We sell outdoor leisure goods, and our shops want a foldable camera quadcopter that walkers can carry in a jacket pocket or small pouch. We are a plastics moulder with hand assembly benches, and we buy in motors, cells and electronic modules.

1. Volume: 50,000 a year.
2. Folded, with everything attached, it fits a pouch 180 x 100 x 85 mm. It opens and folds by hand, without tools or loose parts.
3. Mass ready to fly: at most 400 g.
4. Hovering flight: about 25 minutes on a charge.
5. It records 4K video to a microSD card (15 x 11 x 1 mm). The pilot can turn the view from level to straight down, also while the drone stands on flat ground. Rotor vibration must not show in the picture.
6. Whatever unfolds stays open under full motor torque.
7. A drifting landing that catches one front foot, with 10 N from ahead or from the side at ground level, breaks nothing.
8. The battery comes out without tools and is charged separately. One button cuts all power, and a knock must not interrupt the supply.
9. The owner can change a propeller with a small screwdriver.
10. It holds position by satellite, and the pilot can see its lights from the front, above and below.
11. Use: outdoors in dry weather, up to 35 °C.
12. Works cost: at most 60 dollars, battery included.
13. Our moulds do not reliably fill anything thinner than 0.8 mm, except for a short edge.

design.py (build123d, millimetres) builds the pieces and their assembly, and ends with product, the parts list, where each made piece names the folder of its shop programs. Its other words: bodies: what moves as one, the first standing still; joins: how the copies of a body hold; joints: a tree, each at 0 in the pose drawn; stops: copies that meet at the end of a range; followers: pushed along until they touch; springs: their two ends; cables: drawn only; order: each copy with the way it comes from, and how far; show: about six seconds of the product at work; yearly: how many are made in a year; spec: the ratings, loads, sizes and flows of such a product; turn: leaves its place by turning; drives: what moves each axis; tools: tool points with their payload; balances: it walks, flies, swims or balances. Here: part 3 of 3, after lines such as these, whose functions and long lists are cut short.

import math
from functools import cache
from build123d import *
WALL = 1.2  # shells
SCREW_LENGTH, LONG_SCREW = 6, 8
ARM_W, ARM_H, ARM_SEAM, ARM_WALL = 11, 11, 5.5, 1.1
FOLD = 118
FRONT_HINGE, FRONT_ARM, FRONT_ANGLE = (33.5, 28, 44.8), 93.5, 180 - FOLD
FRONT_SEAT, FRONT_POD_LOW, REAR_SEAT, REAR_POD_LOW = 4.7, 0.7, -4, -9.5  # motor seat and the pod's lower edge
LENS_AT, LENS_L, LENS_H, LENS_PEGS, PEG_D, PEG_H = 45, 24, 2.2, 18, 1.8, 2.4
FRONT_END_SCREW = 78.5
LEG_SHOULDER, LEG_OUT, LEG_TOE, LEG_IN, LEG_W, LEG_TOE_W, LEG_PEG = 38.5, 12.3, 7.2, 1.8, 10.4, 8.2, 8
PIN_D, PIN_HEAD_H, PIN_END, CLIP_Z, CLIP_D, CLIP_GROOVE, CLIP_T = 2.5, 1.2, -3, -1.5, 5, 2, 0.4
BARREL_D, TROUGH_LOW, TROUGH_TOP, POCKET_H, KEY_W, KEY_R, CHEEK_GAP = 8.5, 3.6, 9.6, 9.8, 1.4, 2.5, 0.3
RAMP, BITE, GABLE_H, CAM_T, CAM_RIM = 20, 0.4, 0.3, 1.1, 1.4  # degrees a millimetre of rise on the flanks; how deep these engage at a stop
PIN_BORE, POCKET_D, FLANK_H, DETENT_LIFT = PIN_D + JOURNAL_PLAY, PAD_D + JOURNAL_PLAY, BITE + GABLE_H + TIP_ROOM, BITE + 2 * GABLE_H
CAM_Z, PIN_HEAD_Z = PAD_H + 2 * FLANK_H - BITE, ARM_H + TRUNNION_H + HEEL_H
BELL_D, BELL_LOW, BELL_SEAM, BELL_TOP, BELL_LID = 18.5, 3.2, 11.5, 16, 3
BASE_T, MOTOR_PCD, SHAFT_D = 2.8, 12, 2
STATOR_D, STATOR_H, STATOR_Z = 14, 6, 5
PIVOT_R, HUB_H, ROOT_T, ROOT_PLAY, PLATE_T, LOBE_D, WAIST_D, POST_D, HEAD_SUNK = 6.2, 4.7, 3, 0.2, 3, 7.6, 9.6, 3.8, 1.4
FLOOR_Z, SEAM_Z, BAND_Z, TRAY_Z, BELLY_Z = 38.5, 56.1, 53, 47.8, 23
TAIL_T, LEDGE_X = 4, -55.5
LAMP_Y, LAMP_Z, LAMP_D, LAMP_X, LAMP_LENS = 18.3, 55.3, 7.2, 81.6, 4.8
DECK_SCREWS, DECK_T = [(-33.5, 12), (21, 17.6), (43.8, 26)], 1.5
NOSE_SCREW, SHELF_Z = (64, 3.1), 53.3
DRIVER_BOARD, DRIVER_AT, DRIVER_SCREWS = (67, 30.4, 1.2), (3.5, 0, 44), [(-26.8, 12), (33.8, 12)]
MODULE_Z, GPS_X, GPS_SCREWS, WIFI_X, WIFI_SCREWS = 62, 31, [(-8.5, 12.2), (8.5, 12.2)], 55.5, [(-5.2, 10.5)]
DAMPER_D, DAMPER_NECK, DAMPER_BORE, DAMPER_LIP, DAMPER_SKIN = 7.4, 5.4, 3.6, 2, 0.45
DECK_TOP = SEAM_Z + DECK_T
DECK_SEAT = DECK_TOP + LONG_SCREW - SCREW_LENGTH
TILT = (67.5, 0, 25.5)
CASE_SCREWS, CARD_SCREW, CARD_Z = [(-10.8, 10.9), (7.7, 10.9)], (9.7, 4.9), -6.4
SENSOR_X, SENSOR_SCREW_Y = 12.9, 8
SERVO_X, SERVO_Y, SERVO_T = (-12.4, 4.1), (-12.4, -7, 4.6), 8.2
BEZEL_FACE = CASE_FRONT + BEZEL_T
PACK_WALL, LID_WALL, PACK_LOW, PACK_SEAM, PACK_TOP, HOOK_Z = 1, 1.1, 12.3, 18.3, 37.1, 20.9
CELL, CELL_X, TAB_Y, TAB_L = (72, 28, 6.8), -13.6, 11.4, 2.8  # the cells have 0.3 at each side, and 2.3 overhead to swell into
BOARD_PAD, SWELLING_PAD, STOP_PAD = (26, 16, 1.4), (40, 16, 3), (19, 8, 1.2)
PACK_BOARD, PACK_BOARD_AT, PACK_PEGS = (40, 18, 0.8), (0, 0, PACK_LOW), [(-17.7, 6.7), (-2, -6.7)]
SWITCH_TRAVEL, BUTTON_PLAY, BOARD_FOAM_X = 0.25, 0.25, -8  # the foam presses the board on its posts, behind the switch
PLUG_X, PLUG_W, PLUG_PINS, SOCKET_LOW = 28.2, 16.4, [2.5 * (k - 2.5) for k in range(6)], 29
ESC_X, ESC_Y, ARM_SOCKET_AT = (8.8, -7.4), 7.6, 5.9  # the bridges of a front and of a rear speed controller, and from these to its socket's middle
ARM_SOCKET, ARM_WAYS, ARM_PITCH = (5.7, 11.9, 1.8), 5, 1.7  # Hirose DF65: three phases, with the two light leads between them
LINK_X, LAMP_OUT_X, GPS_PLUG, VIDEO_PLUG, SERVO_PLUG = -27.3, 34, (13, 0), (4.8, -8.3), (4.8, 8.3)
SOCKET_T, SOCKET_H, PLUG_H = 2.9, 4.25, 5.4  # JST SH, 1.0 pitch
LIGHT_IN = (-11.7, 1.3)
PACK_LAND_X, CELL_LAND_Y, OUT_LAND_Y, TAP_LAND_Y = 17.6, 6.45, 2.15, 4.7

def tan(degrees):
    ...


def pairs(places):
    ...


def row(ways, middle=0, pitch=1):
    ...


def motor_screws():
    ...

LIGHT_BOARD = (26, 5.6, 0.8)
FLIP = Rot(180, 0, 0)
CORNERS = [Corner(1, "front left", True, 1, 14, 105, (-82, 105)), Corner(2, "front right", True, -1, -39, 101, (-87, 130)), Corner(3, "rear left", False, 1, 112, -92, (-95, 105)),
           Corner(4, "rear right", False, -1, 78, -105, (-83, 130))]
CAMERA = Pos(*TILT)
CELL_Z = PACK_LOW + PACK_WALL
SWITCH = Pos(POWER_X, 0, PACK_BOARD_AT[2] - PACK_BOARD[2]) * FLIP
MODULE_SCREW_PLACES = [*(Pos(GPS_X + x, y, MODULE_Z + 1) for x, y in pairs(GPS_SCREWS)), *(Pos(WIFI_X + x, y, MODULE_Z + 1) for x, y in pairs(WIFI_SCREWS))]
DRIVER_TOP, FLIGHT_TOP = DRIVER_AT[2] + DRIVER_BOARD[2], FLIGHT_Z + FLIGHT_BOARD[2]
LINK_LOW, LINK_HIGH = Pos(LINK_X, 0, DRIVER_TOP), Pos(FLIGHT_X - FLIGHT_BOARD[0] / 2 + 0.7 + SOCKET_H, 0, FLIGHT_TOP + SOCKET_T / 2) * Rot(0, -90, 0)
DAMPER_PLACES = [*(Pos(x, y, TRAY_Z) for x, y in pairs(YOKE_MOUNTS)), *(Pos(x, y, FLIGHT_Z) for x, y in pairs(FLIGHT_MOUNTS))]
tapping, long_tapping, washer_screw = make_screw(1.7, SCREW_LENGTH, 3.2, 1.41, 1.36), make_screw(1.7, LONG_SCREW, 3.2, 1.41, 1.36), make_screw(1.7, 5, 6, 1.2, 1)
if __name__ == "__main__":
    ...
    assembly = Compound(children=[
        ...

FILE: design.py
        *[Pos(x, y, DECK_SEAT) * long_tapping for x, y in pairs(DECK_SCREWS)],  # Deck screw
        *[Pos(x, y, SHELF_Z + WALL + 0.02) * tapping for x, y in pairs([NOSE_SCREW])],  # Nose screw
        *[Pos(x, y, DRIVER_AT[2] + DRIVER_BOARD[2]) * tapping for x, y in pairs(DRIVER_SCREWS)],  # Board screw
        *[place * tapping for place in MODULE_SCREW_PLACES],  # Module screw
        *[place * Pos(0, 0, WALL + DAMPER_LIP) * washer_screw for place in DAMPER_PLACES],  # Damper screw
        *[CAMERA * Pos(x, y, -WALL) * FLIP * tapping for x, y in pairs(CASE_SCREWS)],  # Case screw
        *[CAMERA * Pos(x, y, CARD_Z + 0.8) * tapping for x, y in pairs([CARD_SCREW])],  # Card screw
        *[CAMERA * Pos(SENSOR_X - 0.8, y, 0) * Rot(0, -90, 0) * tapping for y in (SENSOR_SCREW_Y, -SENSOR_SCREW_Y)],  # Sensor screw
    ])


# ---------------------------------------------------------------- leads

PHASE_D, COAX_D, SIGNAL_D, POWER_WIRE_D = 1.1, 0.8, 0.5, 1.8  # over the insulation: 24 AWG for the motors, 16 AWG with a thin wall in the battery
BEND = 3.3  # a bend's radius, in diameters
LANE, PHASE_Z, LIGHT_Z, COAX_Z = 3.5, (5.3, 6.45, 7.6), (8.5, 9.1), 4.3  # in an arm, the leads lie one over another along one wall
YOKE_WAY = 65.5  # where the camera's leads pass the nose tray
RED, DARK, WHITE, YELLOW, BLUE, GREEN = (f"{colour} rubber" for colour in ("red", "black", "white", "yellow", "blue", "green"))


def run(body, d, way):
    """A lead along a line of corners, each rounded."""
    way = [Vector(*p) for p in way]
    sides = [(b - a).normalized() for a, b in zip(way, way[1:])]
    stations = [(way[0], sides[0])]
    for corner, before, after in zip(way[1:], sides, sides[1:]):
        reach = BEND * d * tan(before.get_angle(after) / 2)
        stations += [(corner - before * reach, before), (corner + after * reach, after)] if reach > 0.2 else []
    return [[body, [round(v, 2) for v in p], [round(v, 3) for v in along]] for p, along in [*stations, (way[-1], sides[-1])]]


def lead(d, finish, *runs):
    """Between two runs, the lead hangs free across a joint."""
    return {"d": d, "finish": finish, "through": [station for body, way in runs for station in run(body, d, way)]}


def arm_lead(c, d, finish, in_arm, z, in_body):
    """Along the arm's lane at height z and round the hinge's barrel. Nothing holds it from there to its plug, so the slack of a folded arm lies in one wide bow."""
    root = [(5, LANE, z), (1.6, 4.75, z)] if c.front else [(4.4, LANE, z), (1.9, 4.9, z), (0, 4.9, z)]
    return lead(d, finish, (c.arm, [c.point(*p) for p in (*in_arm, *root)]), ("frame", [(x, c.side * y, high) for x, y, high in in_body]))


def into_plug(c, way):
    """The last two corners of a lead that ends in an arm's plug; the ways count from outboard."""
    x, y, out = c.port.position.X, row(ARM_WAYS, ESC_Y, ARM_PITCH)[way], 1 if c.front else -1
    return [(x + out * reach, y, DRIVER_TOP + 1) for reach in (ARM_SOCKET[0] / 2 + 2.6, ARM_SOCKET[0] / 2 + 0.7)]


def phase_leads(c):
    leads, drop, coil = [], c.seat - FRONT_SEAT, c.seat + STATOR_Z - 1
    for k, (z, finish) in enumerate(zip(PHASE_Z, (YELLOW, BLUE, WHITE))):
        v, low, plug = (1.2, 0, -1.2)[k], c.seat + (0.6, 1.7, 2.1)[k], into_plug(c, 2 * k)
        in_arm = [(c.length - 5, v, coil), (c.length - 5.4 - coil + low, v + 0.6, low), (c.length - 13.3, LANE, z + drop), *([] if c.front else [(c.length - 17, LANE, z + drop), (61 + 0.3 * k, LANE, z)])]
        if c.front:
            high, y = FRONT_HINGE[2] + z, plug[0][1]
            in_body = [(29.5 + k, y + 1.6, high - 1.2), (27.3 + k, y, high - 1.9)]
        else:
            x, y = -42.4 - 1.25 * k, 8.8 - 1.4 * k
            in_body = [(x, 19.5, 36.4), (x, 19.5, 40.4), (x + 4.6, 12.6 - 0.6 * k, 41), (-34.6 - 0.5 * k, y, 48), (-25, y, 48)]
        leads.append(arm_lead(c, PHASE_D, finish, in_arm, z, [*in_body, *plug]))
    return leads


def light_leads(c):
    leads, u, pad_z = [], LENS_AT + LIGHT_IN[0], LENS_H + ARM_WALL + LIGHT_BOARD[2]
    for k, (z, v) in enumerate(zip(LIGHT_Z, (LIGHT_IN[1], -LIGHT_IN[1]))):
        plug, plus = into_plug(c, 2 * k + 1), (k == 0) == c.mirrored
        if c.front:
            high, y = FRONT_HINGE[2] + z, plug[0][1]
            in_body = [(30 + k, y + 1.6, high - 1.2), (27.8 + k, y, high - 1.9)]
        else:
            x, y = -43 - 1.25 * k, 8.1 - 1.4 * k
            in_body = [(x, 20.6, 36.4), (x, 20.6, 41.7), (x + 4, 13, 42.4), (-35.6 - 0.5 * k, y, 49.2), (-25, y, 49.2)]
        leads.append(arm_lead(c, SIGNAL_D, RED if plus else DARK, [(u, v, pad_z - 0.3), (u, v, z), (25, LANE, z)], z, [*in_body, *plug]))
    return leads


def coax(c):
    u, high, port = c.length, FRONT_HINGE[2] + COAX_Z, MODULE_Z + 1.9
    in_arm = [(u + LEG_IN + 2.2, 0, 31 - FRONT_HINGE[2]), (u + 5.6, 0, 2.4), (u - 4, 1.4, 2.4), (FRONT_END_SCREW, 2.7, 2.4), (72, LANE, 3), (69, LANE, COAX_Z + 0.1), (61, LANE, COAX_Z)]
    return arm_lead(c, COAX_D, DARK, in_arm, COAX_Z, [(32, 13, high), (32.6, 9.5, high), (38, 7.4, high), (45.3, 5, 51), (45.3, 5, port), (WIFI_X - 6.4, 5, port)])


def over_flight_board(x, y, low, edge):
    """From an upright plug, forward and down over the flight board's front edge."""
    top = FLIGHT_TOP + PLUG_H
    return [(x, y, top - 0.3), (x, y, top + 2.2), (edge, y, top + 2.2), (edge, y, low)]


def down_the_yoke(x, y, z):
    """Down the groove in the yoke's left arm, and in through the slotted cap."""
    return [(YOKE_WAY + x, y, TRAY_Z - 2.5), (TILT[0] + x, y, 37), (TILT[0] + x, y, TILT[2] + z), (TILT[0] + x, 13, TILT[2] + z)]


def in_camera(*way):
    return "camera", [Vector(*TILT) + Vector(*p) for p in way]


def signal_leads():
    lane_z, port_z, link_z = DECK_TOP + 1.1, MODULE_Z - 1.45, LINK_HIGH.position.Z
    link = [lead(SIGNAL_D, finish, ("frame", [(LINK_X, y, DRIVER_TOP + PLUG_H - 0.3), (LINK_X, y, 52.9), (-32.8, y, 55.3), (-32.8, y, link_z), (LINK_HIGH.position.X - PLUG_H + 0.3, y, link_z)]))
            for y, finish in zip(row(8), (DARK, WHITE, WHITE, YELLOW, RED, WHITE, WHITE, DARK))]
    gps = [lead(SIGNAL_D, finish, ("frame", [*over_flight_board(GPS_PLUG[0], y, port_z, 17.1), (GPS_X - 11.7, y, port_z)])) for y, finish in zip(row(6), (RED, DARK, WHITE, YELLOW, BLUE, GREEN))]
    video = [lead(SIGNAL_D, finish, ("frame", [*over_flight_board(VIDEO_PLUG[0], VIDEO_PLUG[1] + y, lane_z, 17.4), (25, VIDEO_PLUG[1] + y, lane_z), (37, y, lane_z), (41, y, lane_z), (45.5, y, port_z), (WIFI_X - 7.2, y, port_z)]))
             for y, finish in zip(row(4), (RED, DARK, WHITE, YELLOW))]
    servo = [lead(SIGNAL_D, finish, ("frame", [*over_flight_board(SERVO_PLUG[0], SERVO_PLUG[1] + k, lane_z, 17.4), (42 - 0.4 * k, SERVO_PLUG[1] + k, lane_z), (54 - 0.4 * k, 18.3 + 0.6 * k, lane_z),
                                               (YOKE_WAY + 0.6 * k, 18.3 + 0.6 * k, lane_z), *down_the_yoke(0.6 * k, 19.25, -0.35)]),
                  in_camera((0.6 * k - 2.5, SERVO_Y[2] + 0.8, -0.4), (0.6 * k - 2.5, SERVO_Y[2] - 0.2, -0.4))) for k, finish in zip(row(3), (YELLOW, RED, DARK))]
    camera = [lead(SIGNAL_D, finish, ("frame", [(WIFI_X + 5 + 0.8 * k, 12.7, port_z), (WIFI_X + 5 + 0.8 * k, 16.9, port_z), (YOKE_WAY + 0.7 * k, 16.9, 52), *down_the_yoke(0.6 * k, 18.65, 0.3)]),
                   in_camera((2.5 + k, 6.5, CARD_Z + 1.6), (2.5 + k, 6.5, CARD_Z + 0.6))) for k, finish in zip(row(4), (RED, DARK, WHITE, GREEN))]
    sensor = [lead(0.3, finish, in_camera((8, y, CARD_Z + 0.9), (11, y, CARD_Z + 1.1), (11, y, 4), (SENSOR_X - 0.6, y, 4))) for y, finish in zip(row(4, pitch=0.5), (RED, DARK, WHITE, GREEN))]
    return [*link, *gps, *video, *servo, *camera, *sensor]


def lamp_leads(side):
    top = DRIVER_TOP + PLUG_H
    ways = [[(LAMP_OUT_X, y, top - 0.3), (LAMP_OUT_X, y, top + 2.2), (54, y, 53.6), (60, 8.5, min(z, 55)), (67.5, 9, min(z, 55)), (67.5, LAMP_Y, z), (LAMP_X - 11.8, LAMP_Y, z)]
            for y, z in zip(row(4), (LAMP_Z - 1.25, LAMP_Z + 1.25))]
    return [lead(SIGNAL_D, finish, ("frame", [(x, side * y, z) for x, y, z in way])) for way, finish in zip(ways, (RED, DARK))]


def pack_leads():
    face, over, under = CELL_X + CELL[0] / 2, PACK_BOARD_AT[2], PACK_BOARD_AT[2] - PACK_BOARD[2]
    x, tabs = face + TAB_L, [CELL_Z + (k + 0.5) * CELL[2] for k in range(3)]

    def heavy(finish, land, y, *way):
        return lead(POWER_WIRE_D, finish, ("frame", [(PACK_LAND_X - 0.8, land, under - 0.88), (x, y, under - 1.15), *way]))

    return [heavy(DARK, -CELL_LAND_Y - 0.4, -7.7, (x - 0.3, 1.9 - TAB_Y, tabs[0] + 0.2)), heavy(RED, CELL_LAND_Y + 0.4, 7.7, (x, 7.3, 24.5), (x - 1, TAB_Y - 0.2, tabs[2])),
            *(heavy(finish, side * (OUT_LAND_Y + 1.1), side * 5.8, (x + 0.3, side * 5.3, 21), (x + 1.4, side * 4, SOCKET_LOW + 0.3)) for side, finish in ((1, RED), (-1, DARK))),
            *(lead(POWER_WIRE_D, BLUE, ("frame", [(x - 1.4, side * (TAB_Y + 0.8), z) for z in ends])) for side, ends in ((1, tabs[:2]), (-1, tabs[1:]))),
            *(lead(SIGNAL_D, WHITE, ("frame", [(PACK_LAND_X, side * TAP_LAND_Y, over + 0.2), (face + 0.7, side * TAP_LAND_Y, over + 0.25), (face + 0.5, side * TAP_LAND_Y, 20.5), (face + 0.5, side * (TAB_Y - 1.4), tabs[1])]))
              for side in (1, -1))]


def cables():
    return [*(wire for c in CORNERS for wire in (*phase_leads(c), *light_leads(c))), *(coax(c) for c in CORNERS if c.front), *signal_leads(), *lamp_leads(1), *lamp_leads(-1), *pack_leads()]


# ---------------------------------------------------------------- product

UP, DOWN, AHEAD, ASTERN = [0, 0, 1], [0, 0, -1], [1, 0, 0], [-1, 0, 0]
BLACK, GLOSS, SILVER, MILKY = "#1b1b1d plastic", "#141417 gloss plastic", "#d9dadd paint", "#f2f3f5 plastic"  # the milky pieces pass light
MOTOR = "brushless outrunner motor 1406, 2000 KV, 3S, 5 A peak, shaft 2, two ball bearings 2x5x2.5"
SERVO = "hobby servo 2 g, 5 V, plastic gears 250:1, potentiometer, 0.03 N m"
GPS = "GPS and compass module 24 x 30, 3.3 V, with ceramic patch antenna 18 x 18 x 4"
TACT = "tact switch 5.2 x 5.2 x 1.5, surface mount, 3.5 N, with its own return spring"
CONNECTORS = {"Link": "8 ways, top entry", "Link side": "8 ways, side entry", "GPS": "6 ways, top entry", "Video": "4 ways, top entry", "Servo": "3 ways, top entry", "Lamp": "4 ways, top entry"}
ON_DRIVER, ON_FLIGHT_BOARD = ("Link", "Lamp"), ("Link side", "GPS", "Video", "Servo")
ARM_CONNECTOR = "Hirose DF65 socket and keyed, locking plug, 5 ways, 1.7 pitch, 5 A"
MOTOR_SCREW, BLADE_SCREW = "Motor screw with nylon lock patch", "Blade screw with nylon lock patch"  # dry, as liquid locks crack the arms
TAPPING = {"bought": f"TAPPING 1.7x{SCREW_LENGTH}"}


def copies(name, first, last=None):
    return [f"{name}-{k}" for k in range(first, (last or first) + 1)]


def share(name, corner, each=1):
    """The copies of a piece that belong to one corner."""
    return copies(name, (corner.number - 1) * each + 1, corner.number * each)


def blades_of(corner):
    first = 1 if corner.front else 3
    return copies("Propeller blade " + ("CW" if corner.clockwise else "CCW"), first, first + 1)


def cover_screws_of(corner):
    before = sum(len(c.cover_screws()) for c in CORNERS[:corner.number - 1])
    return copies("Cover screw", before + 1, before + len(corner.cover_screws()))

def motor_of(corner):
    return [*share("Motor base", corner), *share("Motor stator", corner), *share("Motor bearing", corner, 2)], [*share("Motor bell", corner), *share("Motor magnet ring", corner)]


def stand_of(corner):
    return [f"{name}-{corner.number}" for name in ("Leg", "Leg panel", "Antenna")] if corner.front else [f"Foot-{corner.number - 2}"]


def cheek_of(corner):
    return "Lower body-1" if corner.front else "Tail plate-1"


def made(folder, material="ABS", finish=BLACK, **more):
    return {"folder": folder, "material": material, "finish": finish, **more}


def bought(name, material, finish, grams, **more):
    return {"bought": name, "material": material, "finish": finish, "grams": grams, **more}


def tapped(d, pitch, places, z0, z1):
    return [{"male": False, "d": d, "pitch": pitch, "from": [x, y, z0], "to": [x, y, z1]} for x, y in places]


def put(names, way=None, travel=12):
    return {"put": [names] if isinstance(names, str) else names, **({"from": way, "travel": travel} if way else {})}


def group(name, *steps):
    return {"group": name, "steps": list(steps)}


def connector(name):
    return put([f"{name} socket-1", f"{name} plug-1"], UP)


def arm_steps(c):
    fixed, turning = motor_of(c)
    outward, stand, screws = list(Vector(c.point(1, 0, 0)) - c.root.position), stand_of(c), cover_screws_of(c)
    leg = [group(f"{c.name} leg", put(stand[0]), put(stand[2], outward), put(stand[1], outward))] if c.front else []
    return [*leg, group(c.arm, put(f"{c.piece}-1"), put(share("Arm lens", c), DOWN), put(share("Light board", c), UP), put(fixed + turning, UP, 20), put(share(MOTOR_SCREW, c, 4), DOWN),
                        put(f"{c.piece} cover-1", UP, 15), put(screws[:2], DOWN, 15), *(put(screw, UP, 15) for screw in screws[2:]),
                        put(f"@{c.name} leg" if c.front else stand, DOWN), put(share("Leg screw", c, 2), DOWN),
                        put(share("Hinge pin", c), UP, 18), put(share("Hinge spring", c), DOWN, 14), put(share("Hinge cam", c), DOWN))]


def hinge_steps(c):
    """The arm goes on its lower cheek with its detent in it; the pin's head is pressed down, and the clip slides on."""
    clip = {"path": [[-9, 0, 0]]} if c.front else {"path": [[0, -c.side * (CLIP_D - 0.1), 0], [0, 0, -6]]}
    return [put(f"@{c.arm}", UP, 16), {**put(share("Hinge clip", c)), **clip}]


def propeller_steps(c):
    return [put(share("Propeller hub", c), UP), put(blades_of(c), UP), put(share("Hub plate", c), UP), put(share(BLADE_SCREW, c, 2), UP, 15)]


def blade_joints(c):
    span = sorted(math.copysign(1, c.blade) * end - c.blade for end in c.swing)
    return [{"name": f"{c.name} blade {k + 1}", "type": "hinge", "on": c.rotor, "moves": f"{c.name} blade {k + 1}", "at": list(place.position), "axis": UP, "range": span} for k, place in enumerate(c.blades)]


def arm_joint(c):
    return {"name": c.arm, "type": "hinge", "on": "frame", "moves": c.arm, "at": list(c.root.position), "axis": [0, 0, c.fold], "range": [0, FOLD],
            "holds_by": [*share("Hinge cam", c), cheek_of(c)], "after": stowed(c), "lifted": True}


def stowed(c):
    """What is moved before an arm folds: its blades are laid along it, and a front arm waits for the rear one."""
    hub, first, second = STOWED[c.number - 1]
    turn = (hub - c.hub - c.fold * FOLD) * (-1 if c.clockwise else 1)
    own = {c.rotor: turn % 360, f"{c.name} blade 1": first - c.blade, f"{c.name} blade 2": second - c.blade}
    rear = CORNERS[c.number + 1] if c.front else None
    return {**stowed(rear), rear.arm: FOLD, **own} if c.front else own


STOWED = [(70, -80, 103), (70, -65, 121), (90, 89, -97), (104, 82, -102)]  # folded: the hub's angle from the nose, and each blade's from straight
straight = {f"{c.name} blade {k}": -c.blade for c in CORNERS for k in (1, 2)}

product = {
    "name": "Folding camera quadcopter drone",
    "yearly": 50000,
    "balances": True,  # it flies
    "pieces": {
        "Lower body": made("lower_body", "PC-ABS"), "Top shell": made("top_shell", finish=GLOSS, set=True), "Light strip": made("light_strip", "PC", MILKY),
        "Tail plate": made("tail_plate", "PC-ABS"), "Deck": made("deck", "PC-ABS"), "Nose": made("nose"), "Lamp lens": made("lamp_lens", "PC", MILKY),
        **{c.piece: made(c.arm.replace(" ", "_"), "PC-ABS") for c in CORNERS},
        **{f"{c.piece} cover": made(c.arm.replace(" ", "_") + "_cover", "PC-ABS") for c in CORNERS},
        "Arm lens": made("arm_lens", "PC", MILKY), "Leg": made("leg"), "Leg panel": made("leg_panel"), "Foot": made("foot"),
        "Hinge cam": made("hinge_cam", "acetal (POM)", "white plastic"), "Hinge spring": made("hinge_spring", "spring steel", "steel"), "Hinge pin": made("hinge_pin", "cold-heading steel C10C", "zinc steel"),
        "Propeller hub": made("propeller_hub", "PA6-GF30"), "Hub plate": made("hub_plate", "PA6-GF30"),
        "Propeller blade CW": made("blade_cw", "PA6-GF30", "#252527 plastic"), "Propeller blade CCW": made("blade_ccw", "PA6-GF30", "#252527 plastic"),
        "Yoke": made("yoke", finish=SILVER), "Drive cap": made("drive_cap", finish=SILVER), "Cable cap": made("cable_cap", finish=SILVER),
        "Camera top": made("camera_top", finish=SILVER), "Camera bottom": made("camera_bottom", finish=SILVER), "Camera bezel": made("camera_bezel", finish=SILVER),
        "Camera window": made("camera_window", "acrylic", "#4a4745 plastic"),  # clear sheet, printed dark from behind but for the lens
        "Battery tray": made("battery_tray", "PC-ABS V0"), "Battery lid": made("battery_lid", "PC-ABS V0", set=True), "Power button": made("power_button"),
        "Motor driver board": made("driver_board", "FR4", "green"), "Flight board": made("flight_board", "FR4", "green"),
        "Light board": made("light_board", "FR4", "white"), "Battery board": made("battery_board", "FR4", "green"),
        "Motor base": bought(MOTOR, "aluminium", "aluminium", 1.2, threads=tapped(2, 0.4, motor_screws(), 0, BASE_T)),
        "Motor stator": bought(MOTOR, "copper on silicon steel", "copper", 5.2), "Motor bearing": bought(MOTOR, "bearing steel", "steel", 0.2),
        "Motor bell": bought(MOTOR, "aluminium and steel", "#e2e3e6 paint", 4.5, threads=tapped(1.6, 0.35, [(PIVOT_R, 0), (-PIVOT_R, 0)], BELL_TOP, BELL_TOP - BELL_LID)),
        "Motor magnet ring": bought(MOTOR, "NdFeB", "nickel", 2.7),
        "Tilt servo": bought(SERVO, "plastic", "black plastic", 2.1), "Tilt servo output": bought(SERVO, "acetal", "white plastic", 0.1),
        "Image sensor": bought("camera module 4K, 3.3 V, with lens, board 21 x 17", "FR4 and glass", "black plastic", 2.5),
        "Card board": bought("video encoder module with push-push microSD socket, 5 V 1 W", "FR4", "green", 2),
        "Heat sink": bought("adhesive heat sink 14 x 9 x 4", "aluminium", "aluminium", 0.7),
        "GPS module": bought(GPS, "FR4", "blue plastic", 3), "GPS patch antenna": bought(GPS, "ceramic", "#c9a98a plastic", 5.5),
        "Wi-Fi module": bought("Wi-Fi video module 15 x 26, 5 V 1 W, two U.FL sockets", "FR4", "green", 2.2),
        "Antenna": bought("adhesive Wi-Fi strip antenna 21 x 3.4", "FR4", "black plastic", 0.2),
        "Battery cell": bought("lithium polymer pouch cell 682872, 3.7 V, 1.6 Ah, 25C", "aluminium foil pouch", "aluminium", 33),
        **{name: bought(f"adhesive {kind} pad {size[0]} x {size[1]} x {size[2]}", "foam", "black foam", grams)
           for name, kind, size, grams in (("Foam pad", "foam", BOARD_PAD, 0.05), ("Swelling pad", "soft open-cell foam", SWELLING_PAD, 0.08), ("Stop pad", "firm foam", STOP_PAD, 0.03))},
        "Power switch": bought(TACT, "steel and plastic", "steel", 0.08), "Power switch plunger": bought(TACT, "brass", "brass", 0.02),
        "Battery socket": bought("blade battery socket, 6 ways, 2.5 mm pitch, 8 A a way", "PA6 and brass", "black plastic", 1.7),
        "Battery plug": bought("blade battery plug, 6 ways, 2.5 mm pitch, 8 A a way", "PA6 and brass", "black plastic", 1.6),
        "Arm socket": bought(ARM_CONNECTOR, "LCP and tinned copper alloy", "black plastic", 0.12), "Arm plug": bought(ARM_CONNECTOR, "PA and tinned copper alloy", "white plastic", 0.12),
        **{f"{name} {half}": bought(f"JST SH socket and keyed plug, 1.0 pitch, 1 A, {kind}", "PA and tinned brass", finish, 0.08)
           for name, kind in CONNECTORS.items() for half, finish in (("socket", "#d8cfb4 plastic"), ("plug", "white plastic"))},
        # the camera's 26 g and the flight board's 9 g both ride at about 80 Hz, under half the rotors' 183 Hz in hover
        **{name: bought(f"hollow silicone bellows damper 7.4 x 5.2, bore 3.6, {rate} N/mm", "silicone", "#3a3a3c rubber", 0.1) for name, rate in (("Damper", 1.5), ("Board damper", 0.5))},
        "Damper screw": bought("washer-head tapping screw 1.7 x 5", "steel", "zinc steel", 0.2, threads=[{"male": True, "d": 1.7, "pitch": -0.64, "from": [0, 0, 0], "to": [0, 0, -5]}]),
        "Nose LED": {"bought": "LED 3", "finish": "clear"}, "Hinge clip": bought(f"E-clip JIS B 2805, size {CLIP_GROOVE}", "spring steel", "blackened steel", 0.04),
        MOTOR_SCREW: {"bought": "ISO7045 M2x4"}, BLADE_SCREW: {"bought": "ISO7045 M1.6x12"},
        "Deck screw": {"bought": f"TAPPING 1.7x{LONG_SCREW}"}, "Cover screw": {**TAPPING, "finish": "blackened steel"},
        **{f"{name} screw": TAPPING for name in ("Leg", "Shell", "Tail", "Nose", "Board", "Module", "Case", "Card", "Sensor")},
    },
    "bodies": {
        "frame": ["Lower body-1"],
        **{c.arm: [f"{c.piece}-1", f"{c.piece} cover-1", *share("Arm lens", c), *share("Light board", c), *share("Hinge spring", c), *stand_of(c), *motor_of(c)[0],
                   *share(MOTOR_SCREW, c, 4), *cover_screws_of(c), *share("Leg screw", c, 2)] for c in CORNERS},
        **{c.cam: share("Hinge cam", c) for c in CORNERS},
        **{c.rotor: [*motor_of(c)[1], *share("Propeller hub", c), *share("Hub plate", c), *share(BLADE_SCREW, c, 2)] for c in CORNERS},
        **{f"{c.name} blade {k + 1}": [blade] for c in CORNERS for k, blade in enumerate(blades_of(c))},
        "button": ["Power button-1"], "plunger": ["Power switch plunger-1"],
        "camera": ["Camera top-1", "Camera bottom-1", "Camera bezel-1", "Camera window-1", "Image sensor-1", "Card board-1", "Heat sink-1", "Tilt servo-1",
                   *copies("Case screw", 1, 4), *copies("Card screw", 1, 2), *copies("Sensor screw", 1, 2)],
    },
    "joins": [
        *([f"Arm lens-{c.number}", f"{c.piece}-1", "glue"] for c in CORNERS),
        *([f"{name}-{k}", holder, "glue"] for k in (1, 2) for name, holder in (("Leg panel", f"Leg-{k}"), ("Antenna", f"Leg-{k}"), ("Lamp lens", "Nose-1"), ("Nose LED", "Nose-1"))),
        ["Top shell-1", "Light strip-1", "stake"], ["Camera window-1", "Camera bezel-1", "glue"],
        ["Drive cap-1", "Yoke-1", "glue"], ["Cable cap-1", "Yoke-1", "glue"],
        ["Tilt servo output-1", "Drive cap-1", "press"],  # a push fit: the spline's teeth carry the torque, and the servo's cradle keeps it in
        *([f"{name} socket-1", "Motor driver board-1" if name in ON_DRIVER else "Flight board-1", "solder"] for name in CONNECTORS),
        *([socket, "Motor driver board-1", "solder"] for socket in copies("Arm socket", 1, 4)),
        ["Battery plug-1", "Motor driver board-1", "solder"], ["Power switch-1", "Battery board-1", "solder"],
        ["Battery lid-1", "Battery tray-1", "weld"],  # ultrasonic: the horn bears on the tray's underside, 6 from the seam
        ["Battery tray-1", "Lower body-1", "snap"],
        # cells, foam, antennas, servo, heat sink and window are stuck with double-sided tape
        ["Battery cell-1", "Battery cell-2", "glue"], ["Battery cell-2", "Battery cell-3", "glue"], ["Foam pad-1", "Battery cell-1", "glue"], ["Swelling pad-1", "Battery cell-3", "glue"],
        ["Stop pad-1", "Battery cell-2", "glue"], ["Heat sink-1", "Card board-1", "glue"], ["Tilt servo-1", "Camera top-1", "glue"],
    ],
    "joints": [
        *(arm_joint(c) for c in CORNERS),
        *({"name": c.cam, "type": "slide", "on": c.arm, "moves": c.cam, "at": c.point(0, 0, CAM_Z), "axis": UP, "range": [-0.1, DETENT_LIFT + 0.2]} for c in CORNERS),
        *({"name": c.rotor, "type": "hinge", "on": c.arm, "moves": c.rotor, "at": list(c.motor.position), "axis": DOWN if c.clockwise else UP} for c in CORNERS),
        *(joint for c in CORNERS for joint in blade_joints(c)),
        {"name": "camera tilt", "type": "hinge", "on": "frame", "moves": "camera", "at": list(TILT), "axis": [0, 1, 0], "range": [0, 90]},
        *({"name": name, "type": "slide", "on": "frame", "moves": name, "at": list(SWITCH.position), "axis": UP, "range": [0, stroke]}
          for name, stroke in (("button", BUTTON_PLAY + SWITCH_TRAVEL), ("plunger", SWITCH_TRAVEL))),
    ],
    "stops": [{"joint": c.arm, "at": at, "between": [f"{c.piece}-1", "Lower body-1" if at else cheek_of(c)]} for c in CORNERS for at in (0, FOLD)],
    "followers": [{"joint": c.cam, "between": [*share("Hinge cam", c), cheek_of(c)], "toward": -1} for c in CORNERS]
    + [{"joint": "plunger", "between": ["Power switch plunger-1", "Power button-1"], "toward": -1}],
    "springs": [{"copy": f"Hinge spring-{c.number}", "from": [c.cam, c.point(0, 0, CAM_Z + CAM_T)], "to": [c.arm, c.point(0, 0, POCKET_H)]} for c in CORNERS],
    "drives": [
        *({"joint": c.rotor, "by": [*share("Motor stator", c), *share("Motor bell", c)], "rated": 0.014, "peak": 0.022, "speed": 108000} for c in CORNERS),
        {"joint": "camera tilt", "by": ["Tilt servo-1", "Tilt servo output-1"], "rated": 0.015, "peak": 0.03, "speed": 30},
    ],
    "tools": [{"on": "Camera window-1", "at": [TILT[0] + BEZEL_FACE, 0, TILT[2]], "payload_kg": 0}],
    # Rails. 11.1 V: three cells in series (40 A), through the battery board's 30 A fuse and its two MOSFETs, which the power button switches,
    #   to the blade socket (24 A) and the driver board; about 5 A in hover, 13 A to lift twice the weight, and 20.5 A with all four motors at their limit.
    #   Switching the pack off cuts all drives. The thin leads have resettable fuses on the driver board: 0.2 A for the lights, 0.75 A for the link.
    # 5 V, 2 A: step-down converter on the flight board, fed by the link lead; 0.4 A for video, 0.2 A for the servo, 35 mA for the strip lights.
    # 3.3 V: one regulator on the flight board (0.6 A; processor, sensors, radio, GPS) and one on the driver board (0.25 A; four controllers).
    # Each motor: its own speed controller on the driver board, held to 5 A by its shunt, by three ways of its arm's plug; the position is sensed on these.
    # Arm lights and nose lamps: the driver board's light switch, by two ways of each arm's plug and the four-way lamp plug. Throttle and light signals: the eight-way link lead.
    # Tilt servo and its potentiometer: a timer output of the flight board, by three leads through the left pivot cap.
    # Gyro, accelerometer, barometer and radio: on the flight board. GPS and compass: its serial port and I2C bus, by the six-way lead.
    # Image sensor: the card board, by a short flat lead; card board: the Wi-Fi module, by four leads through the left pivot cap;
    #   Wi-Fi module: the flight board, by the four-way lead, and the antenna in each front leg, by coax.
    "cables": cables(),
    "order": [
        *(step for c in CORNERS for step in arm_steps(c)),
        group("camera front", put("Camera bezel-1"), put("Camera window-1", AHEAD), put("Image sensor-1", ASTERN), put(copies("Sensor screw", 1, 2), ASTERN)),
        group("camera lid", put("Camera top-1"), put(["Tilt servo-1", "Tilt servo output-1"], DOWN)),
        group("card board", put("Card board-1"), put("Heat sink-1", DOWN)),
        group("camera", put("Camera bottom-1"), put("@card board", UP, 20), put(copies("Card screw", 1, 2), UP), put("@camera front", UP, 25), put("@camera lid", UP, 20), put(copies("Case screw", 1, 4), DOWN, 20),
              put("Yoke-1", UP, 30), put("Drive cap-1", [0, -1, 0]), put("Cable cap-1", [0, 1, 0])),
        group("nose", put("Nose-1"), put(copies("Lamp lens", 1, 2), AHEAD), put(copies("Nose LED", 1, 2), ASTERN, 15)),
        group("driver", put("Motor driver board-1"), put("Battery plug-1", DOWN), *(connector(name) for name in ON_DRIVER), put(copies("Arm socket", 1, 4), UP)),
        group("flight board", put("Flight board-1"), *(connector(name) for name in ON_FLIGHT_BOARD), put(copies("Board damper", 1, 4), UP)),
        group("top", put("Top shell-1"), put("Light strip-1", DOWN, 40)),
        group("pack board", put("Battery board-1"), put(["Power switch-1", "Power switch plunger-1"], DOWN)),
        group("cells", put("Battery cell-1"), put("Battery cell-2", UP), put("Battery cell-3", UP), put("Foam pad-1", DOWN), put("Swelling pad-1", UP), put("Stop pad-1", AHEAD)),
        group("battery", put("Battery tray-1"), put("Power button-1", UP, 20), put("@pack board", UP, 30), put("@cells", UP, 30), put("Battery socket-1", UP), put("Battery lid-1", UP, 25)),
        group("tail", put("Tail plate-1"), *(step for c in CORNERS[2:] for step in hinge_steps(c))),
        put("Lower body-1"), put(copies("Damper", 1, 4), UP), put("@camera", DOWN), put(copies("Damper screw", 1, 4), UP),
        put("@nose", AHEAD), put(copies("Nose screw", 1, 2), UP), put("@driver", UP, 35), put(copies("Board screw", 1, 4), UP, 25),
        put("@tail", DOWN, 20), put(copies("Tail screw", 1, 4), DOWN), *(step for c in CORNERS[:2] for step in hinge_steps(c)), put(copies("Arm plug", 1, 4), UP, 15),
        put("Deck-1", UP), put(copies("Deck screw", 1, 6), UP),
        put("@flight board", UP), put(copies("Damper screw", 5, 8), UP), put(["GPS module-1", "GPS patch antenna-1"], UP), put("Wi-Fi module-1", UP), put(copies("Module screw", 1, 6), UP),
        put("@top", UP, 40), put(copies("Shell screw", 1, 4), DOWN, 45),
        *(step for c in CORNERS for step in propeller_steps(c)),
        {"put": ["@battery"], "turn": {"at": [LEDGE_X, 0, HOOK_Z], "axis": [0, 1, 0], "angle": 30}, "from": [0.87, 0, -0.5], "travel": 40},
    ],
    "show": [
        {"move": {"button": BUTTON_PLAY + SWITCH_TRAVEL}, "seconds": 0.1},
        {"light": True, "seconds": 0.1},
        {"move": {"button": 0, **straight}, "seconds": 0.5},
        {"move": {**{c.rotor: 1080 for c in CORNERS}, "camera tilt": 90}, "seconds": 1.6, "steady": True},
        {"move": {**{c.rotor: 1800 + stowed(c)[c.rotor] for c in CORNERS}, "camera tilt": 0}, "seconds": 1.4, "steady": True},
        {"move": {blade: stowed(c)[blade] for c in CORNERS for blade in straight if blade.startswith(c.name)}, "seconds": 0.7},
        {"move": {c.arm: FOLD for c in CORNERS if not c.front}, "seconds": 0.9},
        {"move": {c.arm: FOLD for c in CORNERS if c.front}, "seconds": 0.9},
    ],
    "spec": {"grams": 340.5, "volts": 11.1, "watts": 55, "run_hours": 0.27, "rpm": 11000,
             # a drifting landing catches one toe with three times the drone's weight
             "loads": [{"on": "Leg-1", "newtons": 10, "way": way, "at": CORNERS[0].point(FRONT_ARM + 5, 0, -FRONT_HINGE[2])} for way in (ASTERN, [0, -1, 0])]},
}
